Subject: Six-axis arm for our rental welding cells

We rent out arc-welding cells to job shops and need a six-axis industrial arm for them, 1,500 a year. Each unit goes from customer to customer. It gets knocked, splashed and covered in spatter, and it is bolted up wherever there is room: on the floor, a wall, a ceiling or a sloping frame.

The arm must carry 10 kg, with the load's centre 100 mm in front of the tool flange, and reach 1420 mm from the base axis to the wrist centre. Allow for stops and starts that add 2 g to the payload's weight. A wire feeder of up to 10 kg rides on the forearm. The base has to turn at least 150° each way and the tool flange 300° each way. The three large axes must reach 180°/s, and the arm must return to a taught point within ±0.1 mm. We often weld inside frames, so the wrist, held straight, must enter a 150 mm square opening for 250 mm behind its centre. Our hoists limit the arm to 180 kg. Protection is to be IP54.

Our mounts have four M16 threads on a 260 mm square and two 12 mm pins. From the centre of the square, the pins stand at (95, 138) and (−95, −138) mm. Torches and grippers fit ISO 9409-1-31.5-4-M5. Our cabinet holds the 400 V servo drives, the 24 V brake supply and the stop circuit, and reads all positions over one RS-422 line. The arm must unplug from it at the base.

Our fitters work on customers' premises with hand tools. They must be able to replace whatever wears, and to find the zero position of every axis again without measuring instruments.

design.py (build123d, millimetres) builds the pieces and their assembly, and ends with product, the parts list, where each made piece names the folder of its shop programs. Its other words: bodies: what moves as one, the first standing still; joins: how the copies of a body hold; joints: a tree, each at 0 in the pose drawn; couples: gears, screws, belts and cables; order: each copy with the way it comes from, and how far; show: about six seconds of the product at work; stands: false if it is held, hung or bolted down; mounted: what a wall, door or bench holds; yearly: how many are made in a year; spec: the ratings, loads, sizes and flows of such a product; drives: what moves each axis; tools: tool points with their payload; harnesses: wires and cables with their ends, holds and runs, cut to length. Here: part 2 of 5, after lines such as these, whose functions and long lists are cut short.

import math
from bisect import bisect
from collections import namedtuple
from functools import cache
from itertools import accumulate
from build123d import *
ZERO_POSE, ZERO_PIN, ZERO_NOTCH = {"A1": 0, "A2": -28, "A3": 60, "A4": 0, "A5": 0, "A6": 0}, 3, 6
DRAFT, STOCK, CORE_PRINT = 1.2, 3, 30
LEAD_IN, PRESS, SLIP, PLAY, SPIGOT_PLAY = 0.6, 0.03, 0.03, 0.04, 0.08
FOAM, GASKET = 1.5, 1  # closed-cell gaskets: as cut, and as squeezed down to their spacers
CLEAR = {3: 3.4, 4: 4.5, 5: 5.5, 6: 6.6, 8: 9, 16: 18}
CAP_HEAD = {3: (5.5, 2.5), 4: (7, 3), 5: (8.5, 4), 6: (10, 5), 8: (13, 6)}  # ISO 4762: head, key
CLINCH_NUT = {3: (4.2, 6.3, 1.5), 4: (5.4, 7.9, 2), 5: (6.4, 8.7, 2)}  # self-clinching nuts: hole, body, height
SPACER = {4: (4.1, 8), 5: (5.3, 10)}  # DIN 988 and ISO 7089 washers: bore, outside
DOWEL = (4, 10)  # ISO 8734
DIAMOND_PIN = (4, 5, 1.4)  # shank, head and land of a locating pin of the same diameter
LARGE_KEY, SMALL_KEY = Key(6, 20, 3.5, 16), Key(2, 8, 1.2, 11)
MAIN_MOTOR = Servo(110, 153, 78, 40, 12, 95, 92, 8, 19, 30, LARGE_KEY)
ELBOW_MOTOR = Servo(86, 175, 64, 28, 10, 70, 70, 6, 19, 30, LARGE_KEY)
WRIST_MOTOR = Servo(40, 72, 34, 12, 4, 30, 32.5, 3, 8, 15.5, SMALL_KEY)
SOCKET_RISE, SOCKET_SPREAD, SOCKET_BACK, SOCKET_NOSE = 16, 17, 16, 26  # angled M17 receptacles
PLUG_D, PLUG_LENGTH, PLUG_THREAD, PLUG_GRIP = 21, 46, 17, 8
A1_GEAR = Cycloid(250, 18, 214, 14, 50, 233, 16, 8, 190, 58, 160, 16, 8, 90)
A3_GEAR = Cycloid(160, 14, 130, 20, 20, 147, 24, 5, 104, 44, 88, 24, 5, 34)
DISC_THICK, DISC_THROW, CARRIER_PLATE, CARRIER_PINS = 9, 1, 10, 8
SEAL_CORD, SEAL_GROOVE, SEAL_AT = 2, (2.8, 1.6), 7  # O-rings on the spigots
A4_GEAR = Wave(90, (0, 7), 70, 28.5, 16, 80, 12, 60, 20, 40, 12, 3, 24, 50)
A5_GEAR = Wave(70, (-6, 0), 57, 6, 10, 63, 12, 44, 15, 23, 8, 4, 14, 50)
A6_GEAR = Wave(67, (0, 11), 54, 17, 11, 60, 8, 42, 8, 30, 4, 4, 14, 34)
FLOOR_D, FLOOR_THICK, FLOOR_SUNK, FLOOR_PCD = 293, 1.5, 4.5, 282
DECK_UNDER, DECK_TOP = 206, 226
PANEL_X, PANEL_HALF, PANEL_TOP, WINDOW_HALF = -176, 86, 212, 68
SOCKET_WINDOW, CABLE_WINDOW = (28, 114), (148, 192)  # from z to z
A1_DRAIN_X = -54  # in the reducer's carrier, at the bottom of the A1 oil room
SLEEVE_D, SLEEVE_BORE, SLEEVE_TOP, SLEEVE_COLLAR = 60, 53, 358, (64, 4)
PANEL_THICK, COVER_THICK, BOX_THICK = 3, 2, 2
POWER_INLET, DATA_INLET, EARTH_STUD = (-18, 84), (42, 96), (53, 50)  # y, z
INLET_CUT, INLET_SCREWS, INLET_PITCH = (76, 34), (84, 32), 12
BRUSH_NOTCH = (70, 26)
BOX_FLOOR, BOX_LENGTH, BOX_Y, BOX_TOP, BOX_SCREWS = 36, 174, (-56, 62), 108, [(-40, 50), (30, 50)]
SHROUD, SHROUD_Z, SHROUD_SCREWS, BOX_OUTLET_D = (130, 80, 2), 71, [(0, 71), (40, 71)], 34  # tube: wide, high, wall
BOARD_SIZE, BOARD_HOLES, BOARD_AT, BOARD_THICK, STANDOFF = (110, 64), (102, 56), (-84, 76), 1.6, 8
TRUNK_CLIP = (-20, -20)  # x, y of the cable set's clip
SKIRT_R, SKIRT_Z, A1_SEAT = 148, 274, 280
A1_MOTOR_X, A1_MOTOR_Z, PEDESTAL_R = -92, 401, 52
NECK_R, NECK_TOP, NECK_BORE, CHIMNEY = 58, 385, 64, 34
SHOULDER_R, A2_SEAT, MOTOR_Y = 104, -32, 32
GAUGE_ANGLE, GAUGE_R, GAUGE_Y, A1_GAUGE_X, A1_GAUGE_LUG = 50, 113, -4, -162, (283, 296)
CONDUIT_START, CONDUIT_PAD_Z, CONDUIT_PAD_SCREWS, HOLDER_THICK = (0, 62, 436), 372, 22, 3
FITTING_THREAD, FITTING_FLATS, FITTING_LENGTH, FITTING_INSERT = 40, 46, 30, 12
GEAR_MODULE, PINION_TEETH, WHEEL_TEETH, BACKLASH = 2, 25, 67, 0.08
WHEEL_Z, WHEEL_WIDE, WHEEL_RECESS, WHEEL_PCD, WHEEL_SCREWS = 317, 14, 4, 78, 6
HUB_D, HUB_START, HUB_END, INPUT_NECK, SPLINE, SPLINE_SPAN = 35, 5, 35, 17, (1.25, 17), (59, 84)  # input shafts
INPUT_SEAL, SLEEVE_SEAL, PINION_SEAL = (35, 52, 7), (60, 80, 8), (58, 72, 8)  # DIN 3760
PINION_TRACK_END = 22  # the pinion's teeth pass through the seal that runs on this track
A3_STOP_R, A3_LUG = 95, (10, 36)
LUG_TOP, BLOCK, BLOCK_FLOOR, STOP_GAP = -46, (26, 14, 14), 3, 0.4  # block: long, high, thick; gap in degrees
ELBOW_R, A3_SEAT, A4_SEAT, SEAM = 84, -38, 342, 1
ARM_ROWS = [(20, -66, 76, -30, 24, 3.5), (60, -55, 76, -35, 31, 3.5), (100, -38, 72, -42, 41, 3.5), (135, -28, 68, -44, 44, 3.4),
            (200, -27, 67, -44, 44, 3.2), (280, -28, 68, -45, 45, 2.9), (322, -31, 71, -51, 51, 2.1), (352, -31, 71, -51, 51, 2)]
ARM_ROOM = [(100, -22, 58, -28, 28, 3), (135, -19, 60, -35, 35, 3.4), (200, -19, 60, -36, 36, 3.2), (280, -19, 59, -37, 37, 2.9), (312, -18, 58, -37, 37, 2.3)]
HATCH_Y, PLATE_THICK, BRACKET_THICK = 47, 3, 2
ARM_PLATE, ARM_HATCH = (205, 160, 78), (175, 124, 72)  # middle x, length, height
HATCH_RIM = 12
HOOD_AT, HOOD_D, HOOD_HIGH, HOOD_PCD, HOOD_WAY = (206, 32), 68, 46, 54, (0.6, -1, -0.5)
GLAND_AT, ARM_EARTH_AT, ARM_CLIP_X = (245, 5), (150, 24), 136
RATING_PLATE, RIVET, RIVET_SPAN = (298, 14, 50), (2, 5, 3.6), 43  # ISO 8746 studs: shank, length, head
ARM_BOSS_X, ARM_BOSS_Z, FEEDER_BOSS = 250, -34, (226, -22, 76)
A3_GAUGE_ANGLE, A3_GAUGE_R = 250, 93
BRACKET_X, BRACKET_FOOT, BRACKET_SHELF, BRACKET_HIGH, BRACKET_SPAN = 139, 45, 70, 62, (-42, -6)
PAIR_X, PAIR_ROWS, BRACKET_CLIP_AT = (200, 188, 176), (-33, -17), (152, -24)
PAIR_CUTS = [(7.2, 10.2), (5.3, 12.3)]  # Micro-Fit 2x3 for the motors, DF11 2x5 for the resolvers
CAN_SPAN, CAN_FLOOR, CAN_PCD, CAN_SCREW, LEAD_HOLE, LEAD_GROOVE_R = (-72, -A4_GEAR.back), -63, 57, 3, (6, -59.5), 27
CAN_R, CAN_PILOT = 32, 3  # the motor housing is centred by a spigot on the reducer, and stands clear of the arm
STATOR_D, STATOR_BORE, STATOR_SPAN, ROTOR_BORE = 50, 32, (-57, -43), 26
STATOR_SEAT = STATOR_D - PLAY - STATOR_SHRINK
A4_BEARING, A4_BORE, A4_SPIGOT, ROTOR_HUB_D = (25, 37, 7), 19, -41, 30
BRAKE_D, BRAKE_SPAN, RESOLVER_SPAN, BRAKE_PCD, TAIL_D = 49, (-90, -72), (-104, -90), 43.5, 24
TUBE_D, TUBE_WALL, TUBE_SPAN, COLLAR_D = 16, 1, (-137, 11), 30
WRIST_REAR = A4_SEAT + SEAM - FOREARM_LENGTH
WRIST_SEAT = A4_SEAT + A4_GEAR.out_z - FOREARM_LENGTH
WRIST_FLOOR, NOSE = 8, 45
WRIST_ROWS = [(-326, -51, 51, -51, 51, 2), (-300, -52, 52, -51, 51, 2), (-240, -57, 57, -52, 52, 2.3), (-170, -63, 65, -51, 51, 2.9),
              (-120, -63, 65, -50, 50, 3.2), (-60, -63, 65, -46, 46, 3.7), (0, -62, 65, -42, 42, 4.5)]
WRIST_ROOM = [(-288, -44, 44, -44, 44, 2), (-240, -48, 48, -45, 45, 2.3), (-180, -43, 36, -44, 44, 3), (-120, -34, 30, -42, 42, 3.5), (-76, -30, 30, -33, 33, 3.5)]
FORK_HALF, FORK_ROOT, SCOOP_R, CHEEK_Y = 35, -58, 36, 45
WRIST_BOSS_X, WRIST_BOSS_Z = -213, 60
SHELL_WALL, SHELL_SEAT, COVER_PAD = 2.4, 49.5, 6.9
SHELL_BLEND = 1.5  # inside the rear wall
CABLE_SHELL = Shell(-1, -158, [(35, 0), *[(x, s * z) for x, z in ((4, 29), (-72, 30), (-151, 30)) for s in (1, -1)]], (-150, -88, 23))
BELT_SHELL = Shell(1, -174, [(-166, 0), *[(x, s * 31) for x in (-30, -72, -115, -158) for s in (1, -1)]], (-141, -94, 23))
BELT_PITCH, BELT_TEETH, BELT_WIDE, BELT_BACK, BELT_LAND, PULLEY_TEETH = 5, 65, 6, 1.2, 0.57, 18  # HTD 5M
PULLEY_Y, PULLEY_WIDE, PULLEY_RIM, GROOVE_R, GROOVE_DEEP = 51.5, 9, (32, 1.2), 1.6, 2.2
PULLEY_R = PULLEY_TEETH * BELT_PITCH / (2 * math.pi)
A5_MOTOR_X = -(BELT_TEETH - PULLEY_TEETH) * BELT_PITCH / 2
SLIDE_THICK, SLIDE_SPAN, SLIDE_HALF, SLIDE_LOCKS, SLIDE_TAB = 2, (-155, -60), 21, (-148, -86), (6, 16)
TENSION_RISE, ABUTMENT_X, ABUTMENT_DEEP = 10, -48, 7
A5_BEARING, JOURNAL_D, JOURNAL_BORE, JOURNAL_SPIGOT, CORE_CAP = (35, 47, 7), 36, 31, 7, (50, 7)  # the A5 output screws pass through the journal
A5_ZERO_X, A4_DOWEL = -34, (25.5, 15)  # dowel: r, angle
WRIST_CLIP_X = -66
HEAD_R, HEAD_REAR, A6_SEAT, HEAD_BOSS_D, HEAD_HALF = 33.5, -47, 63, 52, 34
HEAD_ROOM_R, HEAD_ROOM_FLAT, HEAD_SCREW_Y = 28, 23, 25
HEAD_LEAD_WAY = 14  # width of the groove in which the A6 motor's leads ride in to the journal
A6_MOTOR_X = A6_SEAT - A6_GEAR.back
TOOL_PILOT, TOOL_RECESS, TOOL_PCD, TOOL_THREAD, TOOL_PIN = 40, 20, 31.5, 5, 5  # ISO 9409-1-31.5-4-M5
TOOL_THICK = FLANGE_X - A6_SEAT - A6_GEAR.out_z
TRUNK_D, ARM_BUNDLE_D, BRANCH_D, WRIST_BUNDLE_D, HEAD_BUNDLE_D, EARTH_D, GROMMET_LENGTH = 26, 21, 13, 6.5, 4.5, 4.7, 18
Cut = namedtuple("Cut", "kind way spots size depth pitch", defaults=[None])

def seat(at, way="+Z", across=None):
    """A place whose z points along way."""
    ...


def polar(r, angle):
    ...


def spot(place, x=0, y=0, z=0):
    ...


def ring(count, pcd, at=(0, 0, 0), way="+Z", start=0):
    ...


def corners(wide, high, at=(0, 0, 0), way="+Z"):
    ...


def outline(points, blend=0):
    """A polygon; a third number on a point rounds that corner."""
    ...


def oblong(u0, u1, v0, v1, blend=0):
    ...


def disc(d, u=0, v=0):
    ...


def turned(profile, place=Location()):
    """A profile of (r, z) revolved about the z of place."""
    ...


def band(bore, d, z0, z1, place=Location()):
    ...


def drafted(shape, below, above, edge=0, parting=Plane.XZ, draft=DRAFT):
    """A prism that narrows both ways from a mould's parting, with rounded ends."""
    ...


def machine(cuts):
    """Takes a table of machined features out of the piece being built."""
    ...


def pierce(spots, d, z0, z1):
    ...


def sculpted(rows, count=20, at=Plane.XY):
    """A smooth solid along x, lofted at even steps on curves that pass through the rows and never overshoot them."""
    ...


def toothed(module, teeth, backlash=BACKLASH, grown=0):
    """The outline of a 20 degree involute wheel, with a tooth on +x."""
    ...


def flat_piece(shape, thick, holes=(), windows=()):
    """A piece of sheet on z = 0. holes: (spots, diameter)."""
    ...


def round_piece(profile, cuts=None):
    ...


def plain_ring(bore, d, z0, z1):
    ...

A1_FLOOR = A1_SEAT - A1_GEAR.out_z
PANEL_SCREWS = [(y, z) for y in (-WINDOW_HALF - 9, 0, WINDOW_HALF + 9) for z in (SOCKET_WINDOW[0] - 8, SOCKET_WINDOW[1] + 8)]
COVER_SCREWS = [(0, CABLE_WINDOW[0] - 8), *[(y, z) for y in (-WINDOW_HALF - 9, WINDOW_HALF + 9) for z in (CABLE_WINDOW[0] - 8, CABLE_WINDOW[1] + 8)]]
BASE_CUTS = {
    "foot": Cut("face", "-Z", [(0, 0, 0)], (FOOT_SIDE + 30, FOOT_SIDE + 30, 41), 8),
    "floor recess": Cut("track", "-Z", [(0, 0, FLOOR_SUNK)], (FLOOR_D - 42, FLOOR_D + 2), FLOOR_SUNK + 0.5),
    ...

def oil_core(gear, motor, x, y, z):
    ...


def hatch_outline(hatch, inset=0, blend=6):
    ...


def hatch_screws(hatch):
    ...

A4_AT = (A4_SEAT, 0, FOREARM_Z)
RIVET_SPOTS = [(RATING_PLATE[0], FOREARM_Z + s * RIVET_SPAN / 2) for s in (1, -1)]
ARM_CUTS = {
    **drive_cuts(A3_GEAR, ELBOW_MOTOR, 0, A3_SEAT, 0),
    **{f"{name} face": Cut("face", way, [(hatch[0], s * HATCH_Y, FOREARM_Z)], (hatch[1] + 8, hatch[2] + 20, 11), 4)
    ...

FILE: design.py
@cache
def arm_blank():
    pad = ELBOW_MOTOR.side / 2 + 2
    with BuildPart() as arm:
        add(sculpted(ARM_ROWS, at=Plane.XZ))
        add(drafted(oblong(-100, A4_SEAT + STOCK + 1, -120, 120), 70, 70), mode=Mode.INTERSECT)
        add(turned([(0, A3_SEAT - STOCK), (A3_GEAR.od / 2, A3_SEAT - STOCK), (ELBOW_R - 1, A3_SEAT + 4, 4), (ELBOW_R, 0), (ELBOW_R - 1, MOTOR_Y - 3, 9), (0, MOTOR_Y - 3)],
                   seat((0, 0, 0), "+Y", "-X")))
        add(drafted(oblong(-pad, pad, -pad, pad, 9), MOTOR_Y + STOCK, 0))
        add(drafted(hatch_outline(ARM_PLATE, -1), 0, HATCH_Y - 18, parting=Plane.XZ.offset(20)))
        add(drafted(hatch_outline(ARM_HATCH, -1), HATCH_Y - 18, 0, parting=Plane.XZ.offset(-20)))
        add(drafted(hatch_outline(RATING_PLATE, -2, 3), 0, HATCH_Y - 16, parting=Plane.XZ.offset(20)))
        add(drafted(outline([polar(r, a) for r, a in ((ELBOW_R + 2, A3_LUG[0]), (A3_STOP_R + 10, A3_LUG[0]), (A3_STOP_R + 10, A3_LUG[1]), (ELBOW_R + 2, A3_LUG[1]))], 4),
                    0, 39, 2, Plane.XZ.offset(20)))  # A3 stop lug
        add(drafted(oblong(ARM_CLIP_X - 9, ARM_CLIP_X + 9, ARM_BOSS_Z - STOCK, -15, 3), 24, 8, 2))
        add(drafted(oblong(ARM_BOSS_X - 12, ARM_BOSS_X + 12, ARM_BOSS_Z - STOCK, -15, 3), 12, 12, 2))
        add(drafted(oblong(FEEDER_BOSS[0] - 9, FEEDER_BOSS[0] + 9, 55, FEEDER_BOSS[2] + STOCK, 3), 9 - FEEDER_BOSS[1], 9 - FEEDER_BOSS[1], 2))
        add(drafted(Rot(0, 0, A3_GAUGE_ANGLE) * outline([(74, -20), (A3_GAUGE_R + 11, -8), (A3_GAUGE_R + 11, 8), (74, 20)], 5), 12, 6, 2))  # gauge tab
    return arm.part


@cache
def arm_cores():
    r = A4_GEAR.body / 2 - STOCK
    with BuildPart() as core:
        add(sculpted(ARM_ROOM, 12, Plane.XZ))
        add(turned([(0, -40), (r, -40), (r, CORE_PRINT), (0, CORE_PRINT + 5)], seat(A4_AT, "+X")))
        add(drafted(hatch_outline(ARM_PLATE, HATCH_RIM - 1, 10), 0, HATCH_Y, parting=Plane.XZ.offset(20)))
        add(drafted(hatch_outline(ARM_HATCH, HATCH_RIM - 1, 10), HATCH_Y, 0, parting=Plane.XZ.offset(-20)))
    return [core.part, oil_core(A3_GEAR, ELBOW_MOTOR, 0, A3_SEAT, 0)]


def make_arm_housing():
    with BuildPart() as arm:
        add(arm_blank())
        add(arm_cores(), mode=Mode.SUBTRACT)
        machine(ARM_CUTS)
    return arm.part


# ================================================================ wrist body: aluminium, parted at z = 0, and its two moulded covers
# It comes off with head and A5 reducer in it: with the A5 motor lifted out, a ball-end driver reaches the A4 output screws through the two side windows.
def cheek_face(shell):
    length = NOSE + 16 - shell.rear
    return Cut("face", "+Y" if shell.side > 0 else "-Y", [(shell.rear + length / 2, shell.side * CHEEK_Y, 0)], (length, 124, 11), 20)


WRIST_CUTS = {
    "fork": Cut("face", "+Z", [(FORK_ROOT + 60, 0, -47)], (120, 2 * FORK_HALF, 11), 94),
    "zero notch": Cut("bore", "-X", [(WRIST_REAR, WRIST_ROWS[0][2], 0)], ZERO_NOTCH, 6),
    "rear face": Cut("face", "-X", [(WRIST_REAR, 0, 0)], 112, 6),
    "skirt": Cut("bore", "-X", [(WRIST_REAR, 0, 0)], A4_GEAR.od + 3, WRIST_SEAT - WRIST_REAR - 3),
    "A4 pilot": Cut("seat", "-X", [(WRIST_SEAT - 3, 0, 0)], A4_GEAR.out_d, 3),
    "collar seat": Cut("seat", "-X", [(WRIST_SEAT, 0, 0)], COLLAR_D, WRIST_FLOOR + 3),
    "A4 screws": Cut("drill", "-X", ring(A4_GEAR.out_count, A4_GEAR.out_pcd, (WRIST_SEAT, 0, 0), "+X"), CLEAR[3], WRIST_FLOOR + 3),
    "A4 dowel": Cut("ream", "-X", [spot(seat((WRIST_SEAT, 0, 0), "+X"), *polar(*A4_DOWEL))], DOWEL[0], DOWEL[1] / 2),
    "belt cheek": cheek_face(BELT_SHELL),
    "A5 seat": Cut("seat", "+Y", [(0, CHEEK_Y, 0)], A5_GEAR.body, 12),
    "A5 screws": Cut("tap", "+Y", ring(A5_GEAR.count, A5_GEAR.pcd, (0, CHEEK_Y, 0), "+Y"), 3, 6),
    "belt cover screws": Cut("tap", "+Y", [(x, CHEEK_Y, z) for x, z in BELT_SHELL.screws], 4, 11.5),
    "lock screws": Cut("tap", "+Y", [(x, CHEEK_Y, 0) for x in SLIDE_LOCKS], 3, 7),
    "abutment": Cut("drill", "+Y", [(ABUTMENT_X, CHEEK_Y, 0)], 6, ABUTMENT_DEEP),
    "cable cheek": cheek_face(CABLE_SHELL),
    "bearing seat": Cut("seat", "-Y", [(0, -CHEEK_Y, 0)], A5_BEARING[1], A5_BEARING[2] + 1),
    "journal way": Cut("bore", "-Y", [(0, A5_BEARING[2] + 1 - CHEEK_Y, 0)], A5_BEARING[1] - 3, 4),
    "zero hole": Cut("ream", "-Y", [(A5_ZERO_X, -CHEEK_Y, 0)], ZERO_PIN, CHEEK_Y - FORK_HALF + 1),
    "cable cover screws": Cut("tap", "-Y", [(x, -CHEEK_Y, z) for x, z in CABLE_SHELL.screws], 4, 11.5),
    "clip screw": Cut("tap", "-Y", [(WRIST_CLIP_X, -CHEEK_Y, 16)], 4, 9),
    "cap seat": Cut("bore", "+X", [(FORK_ROOT + 2, 0, 0)], CORE_CAP[0], CORE_CAP[1] + 15),
    "boss face": Cut("face", "+Z", [(WRIST_BOSS_X, 0, WRIST_BOSS_Z)], (44, 60, 11), 3),
    "accessory threads": Cut("tap", "+Z", [(WRIST_BOSS_X, y, WRIST_BOSS_Z) for y in (-11, 11)], 5, 9),
}
WRIST_BACK_FACE = {"A4 screw seat": Cut("face", "+X", [(WRIST_SEAT + WRIST_FLOOR, 0, 0)], A4_GEAR.out_pcd + 8, 4)}


@cache
def wrist_skin(wall=0):
    """Body and covers as one form; the nose is a barrel about A5."""
    _, y0, y1, _, high, power = WRIST_ROWS[-1]
    middle, half = (y0 + y1) / 2, (y1 - y0) / 2 - wall
    rows = [(x, a + wall, b - wall, c + wall, d - wall, n) for x, a, b, c, d, n in WRIST_ROWS]
    for angle in range(10, 90, 10):
        low, along = polar(1, angle)
        wide = half * (1 - along ** power) ** (1 / power)
        rows.append(((NOSE - wall) * along, middle - wide, middle + wide, (wall - high) * low, (high - wall) * low, power))
    return sculpted(rows, 40)


@cache
def wrist_blank():
    with BuildPart() as wrist:
        add(wrist_skin())
        add(drafted(oblong(WRIST_REAR - STOCK - 1, 100, -100, 100), 70, 70, parting=Plane.XY), mode=Mode.INTERSECT)
        reliefs = [oblong(FORK_ROOT + STOCK, 100, STOCK - FORK_HALF, FORK_HALF - STOCK, 9)]
        reliefs += [oblong(s.rear + 3, 100, s.side * (CHEEK_Y + STOCK), s.side * 100, 2) for s in (CABLE_SHELL, BELT_SHELL)]
        for relief in reliefs:
            add(drafted(relief, 60, 60, parting=Plane.XY, draft=-DRAFT), mode=Mode.SUBTRACT)
        for side in (1, -1):  # scoops that the head swings into
            add(turned([(0, 0), (SCOOP_R - 4, 0), (SCOOP_R - 4, 90), (0, 90)], seat((FORK_ROOT + 24, 0, side * 44), (-1, 0, side * 0.9), "+Y") * Pos(0, 0, -20)), mode=Mode.SUBTRACT)
        add(drafted(oblong(WRIST_BOSS_X - 19, WRIST_BOSS_X + 19, -26, 26, 12), 0, WRIST_BOSS_Z - 36, parting=Plane.XY.offset(38), draft=15))
    return wrist.part


@cache
def wrist_core():
    neck, skirt, cap = COLLAR_D / 2 - 2, A4_GEAR.od / 2 - 1, CORE_CAP[0] / 2 - 1.5
    with BuildPart() as core:
        add(sculpted(WRIST_ROOM, 12))
        add(turned([(0, WRIST_REAR - CORE_PRINT - 6), (skirt, WRIST_REAR - CORE_PRINT), (skirt, WRIST_SEAT - 5), (neck, WRIST_SEAT - 5), (neck, -100), (cap, -100),
                    (cap, FORK_ROOT + 24), (0, FORK_ROOT + 28)], seat((0, 0, 0), "+X")))
        for side, _, _, (x0, x1, half) in (CABLE_SHELL, BELT_SHELL):
            add(drafted(oblong(x0, x1, side * 10, side * (CHEEK_Y + CORE_PRINT), 5), half, half, 3, Plane.XY))
    return core.part


def make_wrist_body():
    with BuildPart() as wrist:
        add(wrist_blank())
        add(wrist_core(), mode=Mode.SUBTRACT)
        machine(WRIST_CUTS | WRIST_BACK_FACE)
    return wrist.part


def screw_tie(x, z, half):
    """A strip from a cover's screw out to the nearest wall."""
    toward = math.copysign(90, z) if z else 0 if x > 0 else 180
    return Pos(x, z) * Rot(0, 0, toward) * oblong(-half, 20, -half, half, 0.9 * half)


def shell_forms(shell):
    """A wrist cover's outer form with its screw pockets, the room inside it, and the pads that stand through its gasket."""
    way, rim = "+Y" if shell.side > 0 else "-Y", CHEEK_Y + GASKET
    screws = [seat((x, 0, z), way) for x, z in shell.screws]

    def beyond(rear, y):
        return drafted(oblong(rear, 100, -80, 80), 30 * (shell.side > 0), 30 * (shell.side < 0), parting=Plane.XZ.offset(-shell.side * y))

    with BuildPart() as outer:
        add(wrist_skin())
        add(beyond(shell.rear + 0.4, rim), mode=Mode.INTERSECT)
        add([turned([(0, rim - 1), (CLEAR[4] / 2, rim), (CLEAR[4] / 2 + 0.1, SHELL_SEAT), (4, SHELL_SEAT), (4.4, 70), (0, 70)], at) for at in screws], mode=Mode.SUBTRACT)
    with BuildPart() as room:
        add(wrist_skin(SHELL_WALL))
        add(beyond(shell.rear + 0.4 + SHELL_WALL, rim - 1), mode=Mode.INTERSECT)
        fillet(room.faces().sort_by(Axis.X)[0].edges().filter_by(GeomType.LINE, reverse=True), SHELL_BLEND)
        for x, z in shell.screws:
            add(drafted(screw_tie(x, z, 0.7), 24 * (shell.side > 0), 24 * (shell.side < 0), parting=Plane.XZ.offset(-shell.side * (rim - 2)), draft=-DRAFT), mode=Mode.SUBTRACT)
        add([turned([(0, rim - 2), (5.8, rim - 2), (6.4, 72), (0, 72)], at) for at in screws], mode=Mode.SUBTRACT)
    pad = [(CLEAR[4] / 2 + 0.05, CHEEK_Y), (COVER_PAD / 2 - 0.05, CHEEK_Y), (COVER_PAD / 2, rim), (CLEAR[4] / 2, rim)]
    return outer.part, room.part, [turned(pad, at) for at in screws]


def wrist_cover(shell):
    outer, room, pads = shell_forms(shell)
    with BuildPart() as cover:
        add(outer)
        add(room, mode=Mode.SUBTRACT)
        add(pads)
    return cover.part


def make_cable_cover():
    return wrist_cover(CABLE_SHELL)


def make_belt_cover():
    return wrist_cover(BELT_SHELL)


# ================================================================ tilting head: aluminium, parted at z = 0
A5_OUTPUT_Y = CHEEK_Y - A5_GEAR.out_z
HEAD_CUTS = {
    "A6 face": Cut("face", "+X", [(A6_SEAT, 0, 0)], 2 * HEAD_R + 10, 5),
    "A6 seat": Cut("seat", "+X", [(A6_SEAT, 0, 0)], A6_GEAR.body, 24),
    "A6 screws": Cut("tap", "+X", ring(A6_GEAR.count, A6_GEAR.pcd, (A6_SEAT, 0, 0), "+X"), 3, 10),
    "journal face": Cut("face", "-Y", [(0, -HEAD_HALF, 0)], HEAD_BOSS_D + 8, 4),
    "journal seat": Cut("seat", "-Y", [(0, -HEAD_HALF, 0)], JOURNAL_D, 14),
    "screw seat": Cut("face", "-Y", [(0, HEAD_SCREW_Y, 0)], JOURNAL_BORE, 4),
    "zero hole": Cut("ream", "-Y", [spot(seat((0, -HEAD_R, 0), "-Y"), *polar(A5_ZERO_X, ZERO_POSE["A5"]))], ZERO_PIN, 4),
    "drive face": Cut("face", "+Y", [(0, HEAD_HALF, 0)], HEAD_BOSS_D + 8, 4),
    "A5 pilot": Cut("seat", "+Y", [(0, HEAD_HALF, 0)], A5_GEAR.out_d, HEAD_HALF - A5_OUTPUT_Y),
    "A5 screws": Cut("drill", "+Y", ring(A5_GEAR.out_count, A5_GEAR.out_pcd, (0, A5_OUTPUT_Y, 0), "+Y"), CLEAR[A5_GEAR.out_screw], 7),
}


@cache
def head_blank():
    boss, end = HEAD_BOSS_D / 2, HEAD_HALF + 2.5
    with BuildPart() as head:
        add(turned([(0, HEAD_REAR - 2), (HEAD_R, HEAD_REAR + 1, 10), (HEAD_R, A6_SEAT + 9), (0, A6_SEAT + 9)], seat((0, 0, 0), "+X", "+Z")))
        add(band(0, 2 * boss, -end - 4, end + 4, seat((0, 0, 0), "+Y")))
        add(drafted(oblong(-80, A6_SEAT + STOCK, -end, end), 50, 50, parting=Plane.XY), mode=Mode.INTERSECT)
    return head.part


@cache
def head_core():
    neck, floor = A6_GEAR.body / 2 - 2, HEAD_REAR + 6
    with BuildPart() as core:
        add(turned([(0, floor), (HEAD_ROOM_R, floor, 6), (HEAD_ROOM_R, A6_SEAT - 23), (neck - 3, A6_SEAT - 16), (0, A6_SEAT - 16)], seat((0, 0, 0), "+X", "+Z")))
        Box(200, 2 * HEAD_ROOM_FLAT, 100, mode=Mode.INTERSECT)
        extrude(Plane.YZ * disc(HEAD_LEAD_WAY, HEAD_LEAD_WAY / 2 - HEAD_ROOM_R), A6_SEAT - 23)
        add(turned([(0, A6_SEAT - 22), (neck, A6_SEAT - 22), (neck, A6_SEAT + CORE_PRINT), (0, A6_SEAT + CORE_PRINT + 4)], seat((0, 0, 0), "+X", "+Z")))
        add(turned([(0, 0), (JOURNAL_D / 2 - 2, 0), (JOURNAL_D / 2 - 2, HEAD_HALF + 20), (0, HEAD_HALF + 23)], seat((0, 0, 0), "-Y")))
    return core.part


def make_tilting_head():
    with BuildPart() as head:
        add(head_blank())
        add(head_core(), mode=Mode.SUBTRACT)
        machine(HEAD_CUTS)
    return head.part


# ================================================================ turned pieces
KEYWAY_TO = {LARGE_KEY: 12.3, SMALL_KEY: 5}  # DIN 6885, from the axis
KEY_RELIEF = (25.4, 4)  # chip room behind a blind keyway
PINION_SPAN = (A1_MOTOR_Z - WHEEL_Z - WHEEL_WIDE - 1, A1_MOTOR_Z - WHEEL_Z + 1)


def motor_hub(outside):
    """A keyed hub for a motor's shaft, measured from the motor's face, that goes on as outside."""
    bore, r, floor, (relief, wide) = MAIN_MOTOR.shaft / 2, outside[0][0], MAIN_MOTOR.shaft_l, KEY_RELIEF
    return [(bore + LEAD_IN, HUB_START), (r - 1, HUB_START), (r, HUB_START + 1), *outside, (CLEAR[6] / 2, outside[-1][1]), (CLEAR[6] / 2, floor),
            (relief / 2, floor), (relief / 2, floor - wide), (bore, floor - wide), (bore, HUB_START + LEAD_IN)]


def gear_rim(module, teeth, z0, z1):
    r = module * (teeth + 2) / 2
    return [(r - LEAD_IN, z0), (r, z0 + LEAD_IN), (r, z1 - LEAD_IN), (r - LEAD_IN, z1)]


def hobbed(profile, module, teeth, z0, z1, cuts=None, key=None):
    with BuildSketch(Plane.XY.offset(z0)) as gaps:
        Circle(module * (teeth + 4) / 2)
        add(toothed(module, teeth), mode=Mode.SUBTRACT)
    with BuildPart() as gear:
        add(round_piece(profile, cuts))
        extrude(gaps.sketch, z1 - z0, mode=Mode.SUBTRACT)
        if key:
            extrude(oblong(0, KEYWAY_TO[key], -key.side / 2, key.side / 2), MAIN_MOTOR.shaft_l - 1, mode=Mode.SUBTRACT)
    return gear.part


PINION_PROFILE = motor_hub([(PINION_SEAL[0] / 2, PINION_TRACK_END - 3), (PINION_SEAL[0] / 2 - 1.5, PINION_TRACK_END), (HUB_D / 2, PINION_TRACK_END), (HUB_D / 2, PINION_SPAN[0]),
                            (GEAR_MODULE * (PINION_TEETH + 2) / 2, PINION_SPAN[0]), *gear_rim(GEAR_MODULE, PINION_TEETH, *PINION_SPAN)[2:]])
INPUT_PROFILE = motor_hub([(HUB_D / 2, HUB_END - 1), (HUB_D / 2 - 1, HUB_END), (INPUT_NECK / 2, HUB_END), (INPUT_NECK / 2, SPLINE_SPAN[0]),
                           (SPLINE[0] * (SPLINE[1] + 2) / 2, SPLINE_SPAN[0]), *gear_rim(*SPLINE, *SPLINE_SPAN)[2:]])
WHEEL_PROFILE = [(A1_GEAR.hub / 2 + LEAD_IN, 0), *gear_rim(GEAR_MODULE, WHEEL_TEETH, 0, WHEEL_WIDE), (NECK_BORE / 2, WHEEL_WIDE), (NECK_BORE / 2, WHEEL_RECESS),
                 (A1_GEAR.hub / 2, WHEEL_RECESS), (A1_GEAR.hub / 2, LEAD_IN)]
WHEEL_CUTS = {"screw holes": Cut("drill", "+Z", ring(WHEEL_SCREWS, WHEEL_PCD, (0, 0, WHEEL_WIDE)), CLEAR[5], WHEEL_WIDE - WHEEL_RECESS + 1)}


def make_a1_pinion():
    return hobbed(PINION_PROFILE, GEAR_MODULE, PINION_TEETH, *PINION_SPAN, key=LARGE_KEY)


def make_a1_wheel():
    return hobbed(WHEEL_PROFILE, GEAR_MODULE, WHEEL_TEETH, 0, WHEEL_WIDE, WHEEL_CUTS)


def make_input_shaft():
    return hobbed(INPUT_PROFILE, *SPLINE, *SPLINE_SPAN, key=LARGE_KEY)


def sleeve_profile(bore, steps, edge=LEAD_IN):
    """A tube with its ends chamfered. steps: (diameter, from z, to z)."""
    (first, z0, _), (last, _, z1) = steps[0], steps[-1]
    outside = [(d / 2, z) for d, *ends in steps for z in ends][1:-1]
    return [(bore / 2 + edge, z0), (first / 2 - edge, z0), (first / 2, z0 + edge), *outside, (last / 2, z1 - edge), (last / 2 - edge, z1),
            (bore / 2 + edge, z1), (bore / 2, z1 - edge), (bore / 2, z0 + edge)]


SLEEVE_PROFILE = sleeve_profile(SLEEVE_BORE, [(SLEEVE_D + 2 * PRESS, DECK_UNDER - A1_FLOOR - STOCK, -SLEEVE_COLLAR[1]), (SLEEVE_COLLAR[0], -SLEEVE_COLLAR[1], 0),
                                              (SLEEVE_D - PLAY, 0, SLEEVE_TOP - A1_FLOOR)], 1.2)
JOURNAL_SPAN = (CHEEK_Y - HEAD_HALF - 1 - A5_BEARING[2], CHEEK_Y - HEAD_HALF - 1)
JOURNAL_PROFILE = sleeve_profile(JOURNAL_BORE, [(JOURNAL_D - SLIP, -JOURNAL_SPIGOT, 0), (JOURNAL_D + 2, 0, JOURNAL_SPAN[0]), (A5_BEARING[0] + PRESS / 2, *JOURNAL_SPAN)])
COLLAR_PROFILE = sleeve_profile(TUBE_D + 0.1, [(COLLAR_D - PLAY, 0, WRIST_FLOOR), (TUBE_D + 6, WRIST_FLOOR, WRIST_FLOOR + TUBE_SPAN[1])])
ROTOR_TAIL, ROTOR_NOSE, CAN_LEDGE = RESOLVER_SPAN[0] - 1, CAN_SPAN[1] - 1, CAN_SPAN[0] + A4_BEARING[2]
ROTOR_SHAFT_PROFILE = [
    *sleeve_profile(A4_BORE, [(TAIL_D - SLIP, ROTOR_TAIL, CAN_SPAN[0]), (A4_BEARING[0] + PRESS / 2, CAN_SPAN[0], CAN_LEDGE), (ROTOR_BORE - PLAY, CAN_LEDGE, STATOR_SPAN[1]),
                              (ROTOR_HUB_D, STATOR_SPAN[1], ROTOR_NOSE)], 0.5)[:-3],
    (A4_GEAR.hub / 2 + 0.5, ROTOR_NOSE), (A4_GEAR.hub / 2, ROTOR_NOSE - 0.5), (A4_GEAR.hub / 2, A4_SPIGOT), (A4_BORE / 2, A4_SPIGOT), (A4_BORE / 2, ROTOR_TAIL + 0.5)]
ROTOR_SET_SCREWS = [seat((*polar(ROTOR_HUB_D / 2, angle), A4_SPIGOT + 6), (*polar(1, angle), 0)) for angle in (0, 90)]
CAN_PROFILE = [(A4_BEARING[1] / 2 + 0.4, CAN_SPAN[0]), (CAN_R - LEAD_IN, CAN_SPAN[0]), (CAN_R, CAN_SPAN[0] + LEAD_IN), (CAN_R, CAN_SPAN[1] - LEAD_IN), (CAN_R - LEAD_IN, CAN_SPAN[1]),
               (STATOR_D / 2 + LEAD_IN, CAN_SPAN[1]), (STATOR_D / 2, CAN_SPAN[1] - LEAD_IN), (STATOR_D / 2, STATOR_SPAN[1] + LEAD_IN),
               (STATOR_SEAT / 2, STATOR_SPAN[1]), (STATOR_SEAT / 2, STATOR_SPAN[0]), (STATOR_D / 2 - 1, STATOR_SPAN[0]),
               (STATOR_D / 2 - 1, CAN_FLOOR), (17, CAN_FLOOR), (17, CAN_LEDGE), (A4_BEARING[1] / 2, CAN_LEDGE), (A4_BEARING[1] / 2, CAN_SPAN[0] + 0.4)]
CAN_CUTS = {"tie screws": Cut("drill", "-Z", ring(4, CAN_PCD, (0, 0, CAN_SPAN[0]), start=45), CLEAR[CAN_SCREW], CAN_SPAN[1] - CAN_SPAN[0] + 0.5),
            "brake screws": Cut("tap", "-Z", ring(3, BRAKE_PCD, (0, 0, CAN_SPAN[0]), start=60), 3, CAN_FLOOR - CAN_SPAN[0] + 1.5),
            "lead groove": Cut("face", "+X", [(LEAD_GROOVE_R, 0, LEAD_HOLE[1] - 7)], (8, 22, 3.5), 5.5),  # the leads lie in it to pass the reducer's seat
            "lead hole": Cut("drill", "+X", [(CAN_R, 0, LEAD_HOLE[1])], LEAD_HOLE[0], 10)}
GAUGE_PROFILE, LONG_GAUGE_PROFILE = (sleeve_profile(ZERO_PIN, [(8, -8, -2), (6.2, -2, 0), (12, 0, high)], 0.8) for high in (7, GAUGE_Y - LUG_TOP - 2))
GAUGE_RELIEF = Cut("drill", "-Z", [(0, 0, -8)], ZERO_PIN + 0.5, 30)  # leaves the long cartridge's reamed guide at its nose
TOOL_SPIGOT, TOOL_SCREW_SUNK, TOOL_SCREW_ANGLES = (16, 2), 4.2, (74, 106, 254, 286)
TOOL_DOWEL, TOOL_NOTCH = (-14, 0), (-21.5, 0)


def output_spots(gear, z):
    """A reducer's output threads; those of A6 stand in two opposite pairs, between the tool's threads."""
    return [(*polar(gear.out_pcd / 2, angle), z) for angle in TOOL_SCREW_ANGLES] if gear is A6_GEAR else ring(gear.out_count, gear.out_pcd, (0, 0, z))


TOOL_PROFILE = [(0, -TOOL_SPIGOT[1]), (TOOL_SPIGOT[0] / 2 - 0.5, -TOOL_SPIGOT[1]), ((TOOL_SPIGOT[0] - PLAY) / 2, 0.5 - TOOL_SPIGOT[1]), ((TOOL_SPIGOT[0] - PLAY) / 2, 0),
                (TOOL_PILOT / 2, 0), (TOOL_PILOT / 2, TOOL_THICK - 0.4), (TOOL_PILOT / 2 - 0.4, TOOL_THICK), (TOOL_RECESS / 2 + 0.4, TOOL_THICK),
                (TOOL_RECESS / 2, TOOL_THICK - 0.4), (TOOL_RECESS / 2, TOOL_THICK - 6), (0, TOOL_THICK - 6)]
TOOL_CUTS = {"screw pockets": Cut("bore", "+Z", output_spots(A6_GEAR, TOOL_THICK), 7.4, TOOL_SCREW_SUNK),
             "screw holes": Cut("drill", "+Z", output_spots(A6_GEAR, TOOL_THICK), CLEAR[4], TOOL_THICK + 0.5),
             "tool threads": Cut("tap", "+Z", ring(4, TOOL_PCD, (0, 0, TOOL_THICK), start=45), TOOL_THREAD, TOOL_THICK + 1.7),
             "tool pin": Cut("ream", "+Z", [(TOOL_PCD / 2, 0, TOOL_THICK)], TOOL_PIN, TOOL_THICK + 1),
             "diamond pin": Cut("ream", "-Z", [(*TOOL_DOWEL, 0)], DOWEL[0], DIAMOND_PIN[0] + 0.3),
             "zero notch": Cut("bore", "+Z", [(*TOOL_NOTCH, TOOL_THICK)], ZERO_NOTCH, TOOL_THICK + 0.3)}
PULLEY_TIP, PULLEY_FLOOR = PULLEY_R - BELT_LAND, PULLEY_RIM[1] + 0.2
PULLEY_SET_SCREW = seat((-(WRIST_MOTOR.shaft - SLIP) / 2, 0, 5), "-X")  # where its tip meets the shaft
PULLEY_PROFILE = sleeve_profile(WRIST_MOTOR.shaft, [(PULLEY_RIM[0], 0, PULLEY_RIM[1]), (2 * PULLEY_TIP, PULLEY_RIM[1], PULLEY_WIDE)], 0.3)


def make_cable_sleeve():
    return round_piece(SLEEVE_PROFILE)


def make_a4_motor_housing():
    return round_piece(CAN_PROFILE, CAN_CUTS)


def make_a4_rotor_shaft():
    with BuildPart() as shaft:
        add(round_piece(ROTOR_SHAFT_PROFILE))
        add([band(0, 3, -4, 1, place) for place in ROTOR_SET_SCREWS], mode=Mode.SUBTRACT)
    return shaft.part


def make_cable_tube():
    return plain_ring(TUBE_D - 2 * TUBE_WALL, TUBE_D, *TUBE_SPAN)


def make_tube_collar():
    return round_piece(COLLAR_PROFILE)


def make_a5_journal():
    return round_piece(JOURNAL_PROFILE)


def make_tool_flange():
    return round_piece(TOOL_PROFILE, TOOL_CUTS)


def make_gauge_cartridge():  # guides the zeroing pin
    return round_piece(GAUGE_PROFILE)


def make_long_gauge_cartridge():  # ends 2 mm from the link arm's lug
    return round_piece(LONG_GAUGE_PROFILE, {"relief": GAUGE_RELIEF})

def make_a5_pulley():
    with BuildPart() as pulley:
        add(round_piece(PULLEY_PROFILE))
        with BuildSketch(Plane.XY.offset(PULLEY_FLOOR)):
            with PolarLocations(PULLEY_TIP, PULLEY_TEETH):
                SlotOverall(2 * GROOVE_DEEP, 2 * GROOVE_R)
        extrude(amount=PULLEY_WIDE, mode=Mode.SUBTRACT)
        extrude(oblong(0, KEYWAY_TO[SMALL_KEY], -SMALL_KEY.side / 2, SMALL_KEY.side / 2), PULLEY_WIDE, mode=Mode.SUBTRACT)
        add(band(0, 3, -1, PULLEY_TIP, PULLEY_SET_SCREW), mode=Mode.SUBTRACT)
    return pulley.part


# ================================================================ sheet pieces and gaskets
def on_panel(*spots):
    """(y, z) of the base as seen from behind it."""
    return [(-y, z) for y, z in spots]


def shroud_outline(inset=0, blend=0):
    wide, high = SHROUD[0] / 2 - inset, SHROUD[1] / 2 - inset
    return oblong(-wide, wide, SHROUD_Z - high, SHROUD_Z + high, blend)


def clip_eye(bore):
    return bore / 2 + 8, 0, bore / 2 + 1.5


Flat = namedtuple("Flat", "shape thick holes windows threads", defaults=[(), ()])
PANEL_OUTLINE = oblong(2 - PANEL_HALF, PANEL_HALF - 2, SOCKET_WINDOW[0] - 16, SOCKET_WINDOW[1] + 16, 6)
INLET_SPOTS = corners(*INLET_SCREWS, (*on_panel(POWER_INLET)[0], 0))
HOOD_SPOTS = ring(4, HOOD_PCD, (*HOOD_AT, 0))[::2]
HOOD_BORE, GLAND_THREAD, GLAND_FLATS = 42, 16, 19
CONNECTOR_PLATE = Flat(PANEL_OUTLINE, PANEL_THICK,
                       [(PANEL_SCREWS, CLEAR[5]), (on_panel(*BOX_SCREWS), CLEAR[4]), (on_panel(EARTH_STUD), CLINCH_NUT[5][0]), (on_panel(DATA_INLET), GLAND_THREAD + 0.3)],
                       [Pos(*on_panel(POWER_INLET)[0]) * oblong(-INLET_CUT[0] / 2, INLET_CUT[0] / 2, -INLET_CUT[1] / 2, INLET_CUT[1] / 2, 2)], [(INLET_SPOTS, 3)])
PANEL_GASKET = Flat(PANEL_OUTLINE, FOAM, [(PANEL_SCREWS, SPACER[5][1])], [shroud_outline(SHROUD[2] + 0.5, 1)])
COVER_TOP = CABLE_WINDOW[1] + 16
BASE_COVER = Flat(outline([(s * u, v, r) for s in (1, -1) for u, v, r in [(PANEL_HALF - 2, CABLE_WINDOW[0] - 16, 6), (PANEL_HALF - 2, COVER_TOP, 6), (BRUSH_NOTCH[0] / 2, COVER_TOP, 2),
                                                                         (BRUSH_NOTCH[0] / 2, COVER_TOP - BRUSH_NOTCH[1], 1)][::s]]), COVER_THICK, [(COVER_SCREWS, CLEAR[6])])
BASE_FLOOR = Flat(disc(FLOOR_D), FLOOR_THICK, [(BASE_CUTS["floor screws"].spots, CLEAR[4])])
ENTRY_PLATE = Flat(hatch_outline(ARM_PLATE), PLATE_THICK,
                   [([*hatch_screws(ARM_PLATE), *HOOD_SPOTS, ARM_EARTH_AT], CLEAR[4]), ([HOOD_AT], HOOD_BORE), ([GLAND_AT], GLAND_THREAD + 0.3)])
ENTRY_GASKET = Flat(hatch_outline(ARM_PLATE), FOAM, [(hatch_screws(ARM_PLATE), SPACER[4][1])], [hatch_outline(ARM_PLATE, 6, 24)])
HATCH_COVER = Flat(hatch_outline(ARM_HATCH), PLATE_THICK, [(hatch_screws(ARM_HATCH), CLEAR[4])])
HATCH_GASKET = Flat(hatch_outline(ARM_HATCH), FOAM, [(hatch_screws(ARM_HATCH), SPACER[4][1])], [hatch_outline(ARM_HATCH, HATCH_RIM - 2, 12)])


def shell_gasket(shell, flank, rear, wide, nose, window_nose):
    """A foam rim with an ear at each screw. flank: (x, half width) from A5 back; rear: the half width at the cover's end."""
    def rim(inset, tip):
        side = [(x, half - inset) for x, half in (*flank, (shell.rear + 0.5 + inset, rear))]
        other_side = [(x, -half) for x, half in side[::-1]]
        with BuildSketch() as shape:
            with BuildLine():
                Polyline(*side, *other_side)
                ThreePointArc(other_side[-1], (tip, 0), side[0])
            make_face()
        return shape.sketch

    with BuildSketch() as window:
        add(rim(wide, window_nose))
        for x, z in shell.screws:
            add(screw_tie(x, z, COVER_PAD / 2 + 3.1), mode=Mode.SUBTRACT)
    return Flat(rim(0, nose), FOAM, [(shell.screws, COVER_PAD)], [window.sketch.faces().sort_by(SortBy.AREA)[-1]])


CABLE_GASKET = shell_gasket(CABLE_SHELL, [(0, 39)], 42, 3.5, NOSE - 3.5, NOSE - 7)
BELT_GASKET = shell_gasket(BELT_SHELL, [(0, 39.5), (-120, 44)], 43.5, 4, NOSE - 2, A5_GEAR.od / 2 + 0.5)  # the A5 reducer's flange locates its nose
RATING_TAG = Flat(hatch_outline(RATING_PLATE, 0, 1.5), 0.5, [(RIVET_SPOTS, RIVET[0] + 0.3)])
BOX_OUTLET = (TRUNK_CLIP[1] - clip_eye(TRUNK_D)[0], BOX_FLOOR + BOX_THICK + clip_eye(TRUNK_D)[2])
BOX_END = Flat(shroud_outline(0, 1), PLATE_THICK, [(SHROUD_SCREWS, CLEAR[4]), ([BOX_OUTLET], BOX_OUTLET_D)])
HOLDER_RISE = CONDUIT_START[2] - CONDUIT_PAD_Z
CONDUIT_HOLDER = Flat(outline([(s * u, v, r) for s in (1, -1) for u, v, r in [(20, -9, 4), (28, HOLDER_RISE - 20, 20), (28, HOLDER_RISE + 28, 24)][::s]]), HOLDER_THICK,
                      [(ring(2, CONDUIT_PAD_SCREWS), CLEAR[6]), ([(0, HOLDER_RISE)], FITTING_THREAD + 0.4)])


def cut_out(flat):
    return flat_piece(flat.shape, flat.thick, [*flat.holes, *flat.threads], flat.windows)


def make_connector_plate():
    return cut_out(CONNECTOR_PLATE)


def make_connector_gasket():
    return cut_out(PANEL_GASKET)


def make_base_cover():
    return cut_out(BASE_COVER)


def make_base_floor():  # keeps the coil of the cable set off the mount
    return cut_out(BASE_FLOOR)


def make_entry_plate():
    return cut_out(ENTRY_PLATE)


def make_entry_gasket():
    return cut_out(ENTRY_GASKET)


def make_hatch_cover():
    return cut_out(HATCH_COVER)


def make_hatch_gasket():
    return cut_out(HATCH_GASKET)


def make_cable_cover_gasket():
    return cut_out(CABLE_GASKET)


def make_belt_cover_gasket():
    return cut_out(BELT_GASKET)


def make_rating_plate():
    return cut_out(RATING_TAG)


def make_conduit_holder():
    return cut_out(CONDUIT_HOLDER)


def make_box_end():
    return cut_out(BOX_END)


def make_box_shroud():  # with its welded end it closes the converter box against the connector plate's gasket
    return flat_piece(shroud_outline(), BOX_LENGTH - GASKET, windows=[shroud_outline(SHROUD[2])])


def fold(thick, leg, high):
    """The section of a flange bent up at u = 0 from a sheet that lies toward -u."""
    return outline([(-leg, 0), (0, 0, 2 * thick), (0, high), (-thick, high), (-thick, thick, thick), (-leg, thick)])


BOX_FRONT, BOX_TAB, BOX_WALL = PANEL_X - GASKET, (-50, 42, 60), (BOARD_AT[0] - 62, BOARD_AT[0] + 62)
BOX_REAR, BOX_REAR_TAB = BOX_FRONT + BOX_LENGTH, (-10, 50, 81)
BOARD_POSTS = [(u * BOARD_HOLES[0] / 2, v * BOARD_HOLES[1] / 2) for u in (-1, 0, 1) for v in (-1, 1)]
BOARD_SPOTS = [(BOARD_AT[0] + u, BOARD_AT[1] + v) for u, v in BOARD_POSTS]
STANDOFF_D = 4.2


def make_converter_box():
    bend = 2 * BOX_THICK
    with BuildPart() as box:
        extrude(Plane.XY.offset(BOX_FLOOR) * oblong(BOX_FRONT + 2 * bend, BOX_REAR - 2 * bend, BOX_Y[0], BOX_Y[1] - 2 * bend), BOX_THICK)
        for x, way, (y0, y1, top) in ((BOX_FRONT, -1, BOX_TAB), (BOX_REAR, 1, BOX_REAR_TAB)):
            extrude(Plane((x, (y0 + y1) / 2, BOX_FLOOR), (way, 0, 0), (0, -way, 0)) * fold(BOX_THICK, 3 * bend, top - BOX_FLOOR), (y1 - y0) / 2, both=True)
        extrude(Plane((BOX_WALL[0], BOX_Y[1], BOX_FLOOR), (0, 1, 0), (1, 0, 0)) * fold(BOX_THICK, 3 * bend, BOX_TOP - BOX_FLOOR), BOX_WALL[1] - BOX_WALL[0])
        pierce([TRUNK_CLIP], CLINCH_NUT[5][0], BOX_FLOOR, BOX_FLOOR + BOX_THICK)
        add([band(0, CLINCH_NUT[4][0], 0, BOX_THICK, seat((BOX_FRONT, y, z), "+X")) for y, z in BOX_SCREWS], mode=Mode.SUBTRACT)
        add([band(0, CLINCH_NUT[4][0], 0, BOX_THICK, seat((BOX_REAR, y, z), "-X")) for y, z in SHROUD_SCREWS], mode=Mode.SUBTRACT)
        add([band(0, STANDOFF_D, 0, BOX_THICK, seat((x, BOX_Y[1], z), "-Y")) for x, z in BOARD_SPOTS], mode=Mode.SUBTRACT)
    return box.part


BRACKET_HOLE, BRACKET_THREAD = ((x, -z) for x, z, *_ in (HOOD_SPOTS[1], ARM_EARTH_AT))


def make_plug_bracket():
    t, x, high = BRACKET_THICK, BRACKET_X, BRACKET_HIGH
    channel = outline([(x + BRACKET_FOOT, 0), (x + BRACKET_FOOT, t), (x + t, t, t), (x + t, high - t, t), (x + BRACKET_SHELF, high - t), (x + BRACKET_SHELF, high),
                       (x, high, 2 * t), (x, 0, 2 * t)])
    with BuildPart() as bracket:
        extrude(Plane.XZ.offset(-BRACKET_SPAN[1]) * channel, BRACKET_SPAN[1] - BRACKET_SPAN[0])
        for row, size in zip(PAIR_ROWS, PAIR_CUTS):
            with Locations(*[(u, row, high) for u in PAIR_X]):
                Box(*size, 2 * t, mode=Mode.SUBTRACT)
        pierce([BRACKET_HOLE], CLEAR[4], 0, t)
        pierce([BRACKET_THREAD], CLINCH_NUT[4][0], 0, t)
        pierce([BRACKET_CLIP_AT], CLINCH_NUT[4][0], high - t, high)
    return bracket.part


def make_converter_board():
    return flat_piece(oblong(-BOARD_SIZE[0] / 2, BOARD_SIZE[0] / 2, -BOARD_SIZE[1] / 2, BOARD_SIZE[1] / 2), BOARD_THICK, [(BOARD_POSTS, 3.2)])


def slide_outline(end):
    neck, tongue = A5_MOTOR_X + 23, SLIDE_TAB[0]
    return outline([(u, s * v, r) for s in (-1, 1) for u, v, r in [(SLIDE_SPAN[0], SLIDE_HALF, 8), (neck, SLIDE_HALF, 4), (neck, tongue, 2), (end, tongue, 0)][::-s]])


def slide_slots():
    with BuildSketch() as slots:
        with Locations(*[(x, 0) for x in SLIDE_LOCKS]):
            SlotOverall(8, CLEAR[3])
    return slots.sketch.faces()


SLIDE_BORE, SLIDE_NUTS = WRIST_MOTOR.pilot + 0.3, corners(WRIST_MOTOR.square, WRIST_MOTOR.square, (A5_MOTOR_X, 0, SLIDE_THICK))


def make_a5_motor_slide():
    with BuildPart() as slide:
        add(flat_piece(slide_outline(SLIDE_SPAN[1] - 5), SLIDE_THICK, [([(A5_MOTOR_X, 0)], SLIDE_BORE), (SLIDE_NUTS, CLINCH_NUT[3][0])], slide_slots()))
        extrude(Plane.XZ * Pos(SLIDE_SPAN[1], 0) * fold(SLIDE_THICK, 8, SLIDE_TAB[1]), SLIDE_TAB[0], both=True)
        add(band(0, CLINCH_NUT[4][0], 0, SLIDE_THICK, seat((SLIDE_SPAN[1], 0, TENSION_RISE), "-X")), mode=Mode.SUBTRACT)
    return slide.part


# ================================================================ bought servo motors: the flange's face on z = 0, the shaft up, sockets on +x
def bearing_span(motor, rear):
    wide = round(0.07 * motor.length)
    top = -0.86 * motor.length if rear else -2
    return top - wide, top


def socket_places(motor):
    """Mouths of the power and the resolver receptacle."""
    return [Pos(motor.side / 2 + SOCKET_RISE, s * SOCKET_SPREAD, SOCKET_BACK + SOCKET_NOSE - motor.length) for s in (1, -1)]


LEAD_OUTLET = seat((WRIST_MOTOR.side / 2 + 1.5, 0, -A6_MOTOR_X), "+X")  # a wrist motor's leads are moulded into it


def keyseat(key, shaft, z):
    with BuildSketch(Plane.YZ.offset(shaft / 2 - key.sunk)) as slot:
        with Locations((0, z)):
            SlotOverall(key.length, key.side, rotation=90)
    return slot.sketch


@cache
def make_motor_case(motor):
    half, length, end, hole = motor.side / 2, motor.length, -motor.length - motor.cap_l, motor.square / 2
    notch, pilot, room = hole - CAP_HEAD[motor.screw][0] * 0.68, (motor.pilot - PLAY) / 2, 0.44 * motor.side
    with BuildSketch() as stack:
        Rectangle(motor.side, motor.side)
        with PolarLocations(0, 4):
            add(oblong(notch, motor.side, notch, motor.side, hole - notch), mode=Mode.SUBTRACT)
    with BuildPart() as case:
        extrude(oblong(-half, half, -half, half, half - hole + 0.5), -motor.flange)
        extrude(stack.sketch, -length)
        chamfer(case.faces().sort_by(Axis.Z)[0].edges(), motor.side / 40)
        for at, wide in ((0.37, 0.08), (0.74, 0.01)):  # joints of the end shields
            with BuildSketch(Plane.XY.offset(-at * length)):
                Rectangle(motor.side + 2, motor.side + 2)
                Rectangle(0.975 * motor.side, 0.975 * motor.side, mode=Mode.SUBTRACT)
            extrude(amount=-wide * length, mode=Mode.SUBTRACT)
        add(turned([(0, end), (motor.cap_d / 2 - 1, end, 3), (motor.cap_d / 2, -length), (0, -length)]))
        if motor is WRIST_MOTOR:
            add(band(0, 2 * pilot, 0, 2))
            add(band(0, 12, -3, 0, LEAD_OUTLET))
        else:
            add(turned([(0, 0), (pilot, 0), (pilot, 5.5), (pilot - 0.5, 6), (pilot - 13, 6), (pilot - 13, 3), (0, 3)]))
            add(band(motor.pilot - 2 * SEAL_GROOVE[1], motor.pilot, 3 - SEAL_GROOVE[0] / 2, 3 + SEAL_GROOVE[0] / 2), mode=Mode.SUBTRACT)
            for mouth in socket_places(motor):
                with Locations(mouth * Pos(-SOCKET_RISE, 0, -SOCKET_NOSE)):
                    Box(5, 24, 24)
                    Box(SOCKET_RISE, 17, 17, align=(Align.MIN, Align.CENTER, Align.CENTER))
                add(turned([(0, -SOCKET_NOSE - 11), (10, -SOCKET_NOSE - 11, 4), (10, -PLUG_GRIP - 1), (PLUG_THREAD / 2, -PLUG_GRIP - 1), (PLUG_THREAD / 2, 0), (0, 0)], mouth))
        front, rear, seat_r, way, cap = bearing_span(motor, False), bearing_span(motor, True), 1.1 * motor.shaft, motor.shaft / 2 + 0.3, 0.4 * motor.cap_d
        add(turned([(0, 7), (way, 7), (way, front[1]), (seat_r, front[1]), (seat_r, front[0]), (room, front[0]), (room, rear[1]), (seat_r, rear[1]), (seat_r, rear[0]),
                    (way, rear[0]), (way, -length), (cap, -length), (cap, end + 2), (0, end + 2)]), mode=Mode.SUBTRACT)
        pierce(corners(motor.square, motor.square), CLEAR[motor.screw], -motor.flange, 0)
    return case.part


@cache
def make_motor_stator(motor):
    r, bore, length = 0.44 * motor.side, 0.255 * motor.side, motor.length
    return round_piece([(bore, -0.56 * length), (bore + 1, -0.56 * length), (bore + 1, -0.63 * length, 2), (r - 1, -0.63 * length, 2), (r - 1, -0.56 * length), (r, -0.56 * length),
                        (r, -0.2 * length), (r - 1, -0.2 * length), (r - 1, -0.13 * length, 2), (bore + 1, -0.13 * length, 2), (bore + 1, -0.2 * length), (bore, -0.2 * length)])


@cache
def make_motor_rotor(motor):
    r, drum, length = (motor.shaft - SLIP) / 2, motor.side / 4 - 0.2, motor.length
    with BuildPart() as rotor:
        add(turned([(0, -length - 0.6 * motor.cap_l), (r, -length - 0.6 * motor.cap_l), (r, -0.56 * length), (drum, -0.56 * length), (drum, -0.2 * length), (r, -0.2 * length),
                    (r, motor.shaft_l - 0.4), (r - 0.4, motor.shaft_l), (0, motor.shaft_l)]))
        add(band(0, 0.7 * motor.side, -0.69 * length, -0.66 * length))  # brake disc
        extrude(keyseat(motor.key, motor.shaft, motor.key.middle), motor.key.side, mode=Mode.SUBTRACT)
        if motor is not WRIST_MOTOR:
            pierce([(0, 0)], 6, motor.shaft_l - 16, motor.shaft_l)
    return rotor.part


@cache
def make_motor_brake(motor):
    return plain_ring(motor.shaft + 2, 0.8 * motor.side, -0.86 * motor.length, -0.69 * motor.length - 0.2)


@cache
def make_motor_resolver(motor):
    return plain_ring(motor.shaft + 0.6, 0.8 * motor.cap_d, -motor.length - 0.55 * motor.cap_l, -motor.length)


@cache
def make_motor_bearing(motor):
    low, high = bearing_span(motor, False)
    return plain_ring(motor.shaft + 2 * PLAY, 2.2 * motor.shaft, 0, high - low)


@cache
def make_key(motor):
    with BuildPart() as key:
        extrude(keyseat(motor.key, motor.shaft, motor.key.middle), motor.key.side)
    return key.part


# ================================================================ bought reducers: the flange's seat on z = 0, the output up; lobes and teeth left out
ECCENTRIC_TOP, MAIN_BEARING, CARRIER_PIN_D = 28, (5, 8), 12


def disc_levels(gear):
    return [CARRIER_PLATE - gear.back + 0.5 + k * (DISC_THICK + 1) for k in range(2)]


def bearing_levels(gear):
    return [1 - gear.back, disc_levels(gear)[1] + DISC_THICK + 1.5]


def pin_circle(gear):
    return ring(CARRIER_PINS, (gear.hub + gear.out_d) / 2)


def make_cycloid_case(gear):
    bore, body, levels = gear.out_d / 2 + 0.3, (gear.body - SPIGOT_PLAY) / 2, disc_levels(gear)
    with BuildPart() as case:
        add(turned([(bore, -gear.back), (body - 1, -gear.back), (body, 1 - gear.back), (body, 0), (gear.od / 2, 0), (gear.od / 2, gear.flange - 1), (gear.od / 2 - 1, gear.flange),
                    (body, gear.flange), (body, gear.front), (bore, gear.front)]))
        add(band(gear.body - 2 * SEAL_GROOVE[1], gear.body, -SEAL_AT - SEAL_GROOVE[0] / 2, -SEAL_AT + SEAL_GROOVE[0] / 2), mode=Mode.SUBTRACT)
        add([band(0, gear.out_d + 2 * MAIN_BEARING[0], z, z + MAIN_BEARING[1]) for z in bearing_levels(gear)], mode=Mode.SUBTRACT)
        add(band(gear.out_d - 3, gear.out_d + 2, levels[0], levels[1] + DISC_THICK))  # pin ring
        pierce(ring(gear.count, gear.pcd), CLEAR[gear.screw], 0, gear.flange)
    return case.part


def make_cycloid_carrier(gear):
    r, hub, front = (gear.out_d - SPIGOT_PLAY) / 2, gear.hub / 2 + 0.05, disc_levels(gear)[1] + DISC_THICK + 0.5
    middle = SLEEVE_D / 2 + 0.05 if gear is A1_GEAR else 0
    with BuildPart() as carrier:
        add(turned([(hub, front), (r, front), (r, gear.out_z - 1), (r - 1, gear.out_z), (middle, gear.out_z), (middle, ECCENTRIC_TOP + 0.5), (hub, ECCENTRIC_TOP + 0.5)]))
        add(band(2 * hub, 2 * r, -gear.back, CARRIER_PLATE - gear.back))
        add([band(0, CARRIER_PIN_D, 1 - gear.back, front + 1, Pos(at)) for at in pin_circle(gear)])
        pierce(output_spots(gear, 0), gear.out_screw, gear.out_z - 17, gear.out_z)
        if middle:
            add(band(0, SLEEVE_D + 2 * SEAL_GROOVE[1], gear.out_z - SEAL_AT - SEAL_GROOVE[0] / 2, gear.out_z - SEAL_AT + SEAL_GROOVE[0] / 2), mode=Mode.SUBTRACT)
            pierce([(A1_DRAIN_X, 0)], 8, front, gear.out_z)
            pierce([(A1_DRAIN_X, 0)], 10, gear.out_z - 11, gear.out_z)
    return carrier.part


@cache
def make_cycloid_disc(gear):
    return flat_piece(disc(gear.out_d - 3.4 - 2 * DISC_THROW, DISC_THROW), DISC_THICK, [([(0, 0)], gear.hub + 4 * DISC_THROW + 0.6), (pin_circle(gear), CARRIER_PIN_D + 0.04)])


def make_cycloid_eccentric(gear):
    end = A1_SEAT - WHEEL_Z - WHEEL_RECESS if gear is A1_GEAR else -gear.back
    with BuildPart() as eccentric:
        add(band(0, gear.hub - PLAY, end, ECCENTRIC_TOP))
        for z, side in zip(disc_levels(gear), (1, -1)):
            add(band(0, gear.hub + 2 * DISC_THROW + 0.3, z, z + DISC_THICK, Pos(side * DISC_THROW, 0)))
        if gear is A1_GEAR:
            pierce([(0, 0)], NECK_BORE, end, ECCENTRIC_TOP)
            pierce(ring(WHEEL_SCREWS, WHEEL_PCD), 5, end, end + 12)
        else:
            extrude(toothed(*SPLINE, backlash=-0.02, grown=0.2), 40, both=True, mode=Mode.SUBTRACT)
            pierce([(0, 0)], SPLINE[0] * (SPLINE[1] - 1.5), end, ECCENTRIC_TOP)
    return eccentric.part


WAVE_PLATE, WAVE_SUNK, DOWEL_SUNK = 10, 3.2, 5.5


def wave_floor(gear):
    return -gear.back + (2 if gear is A5_GEAR else 4)
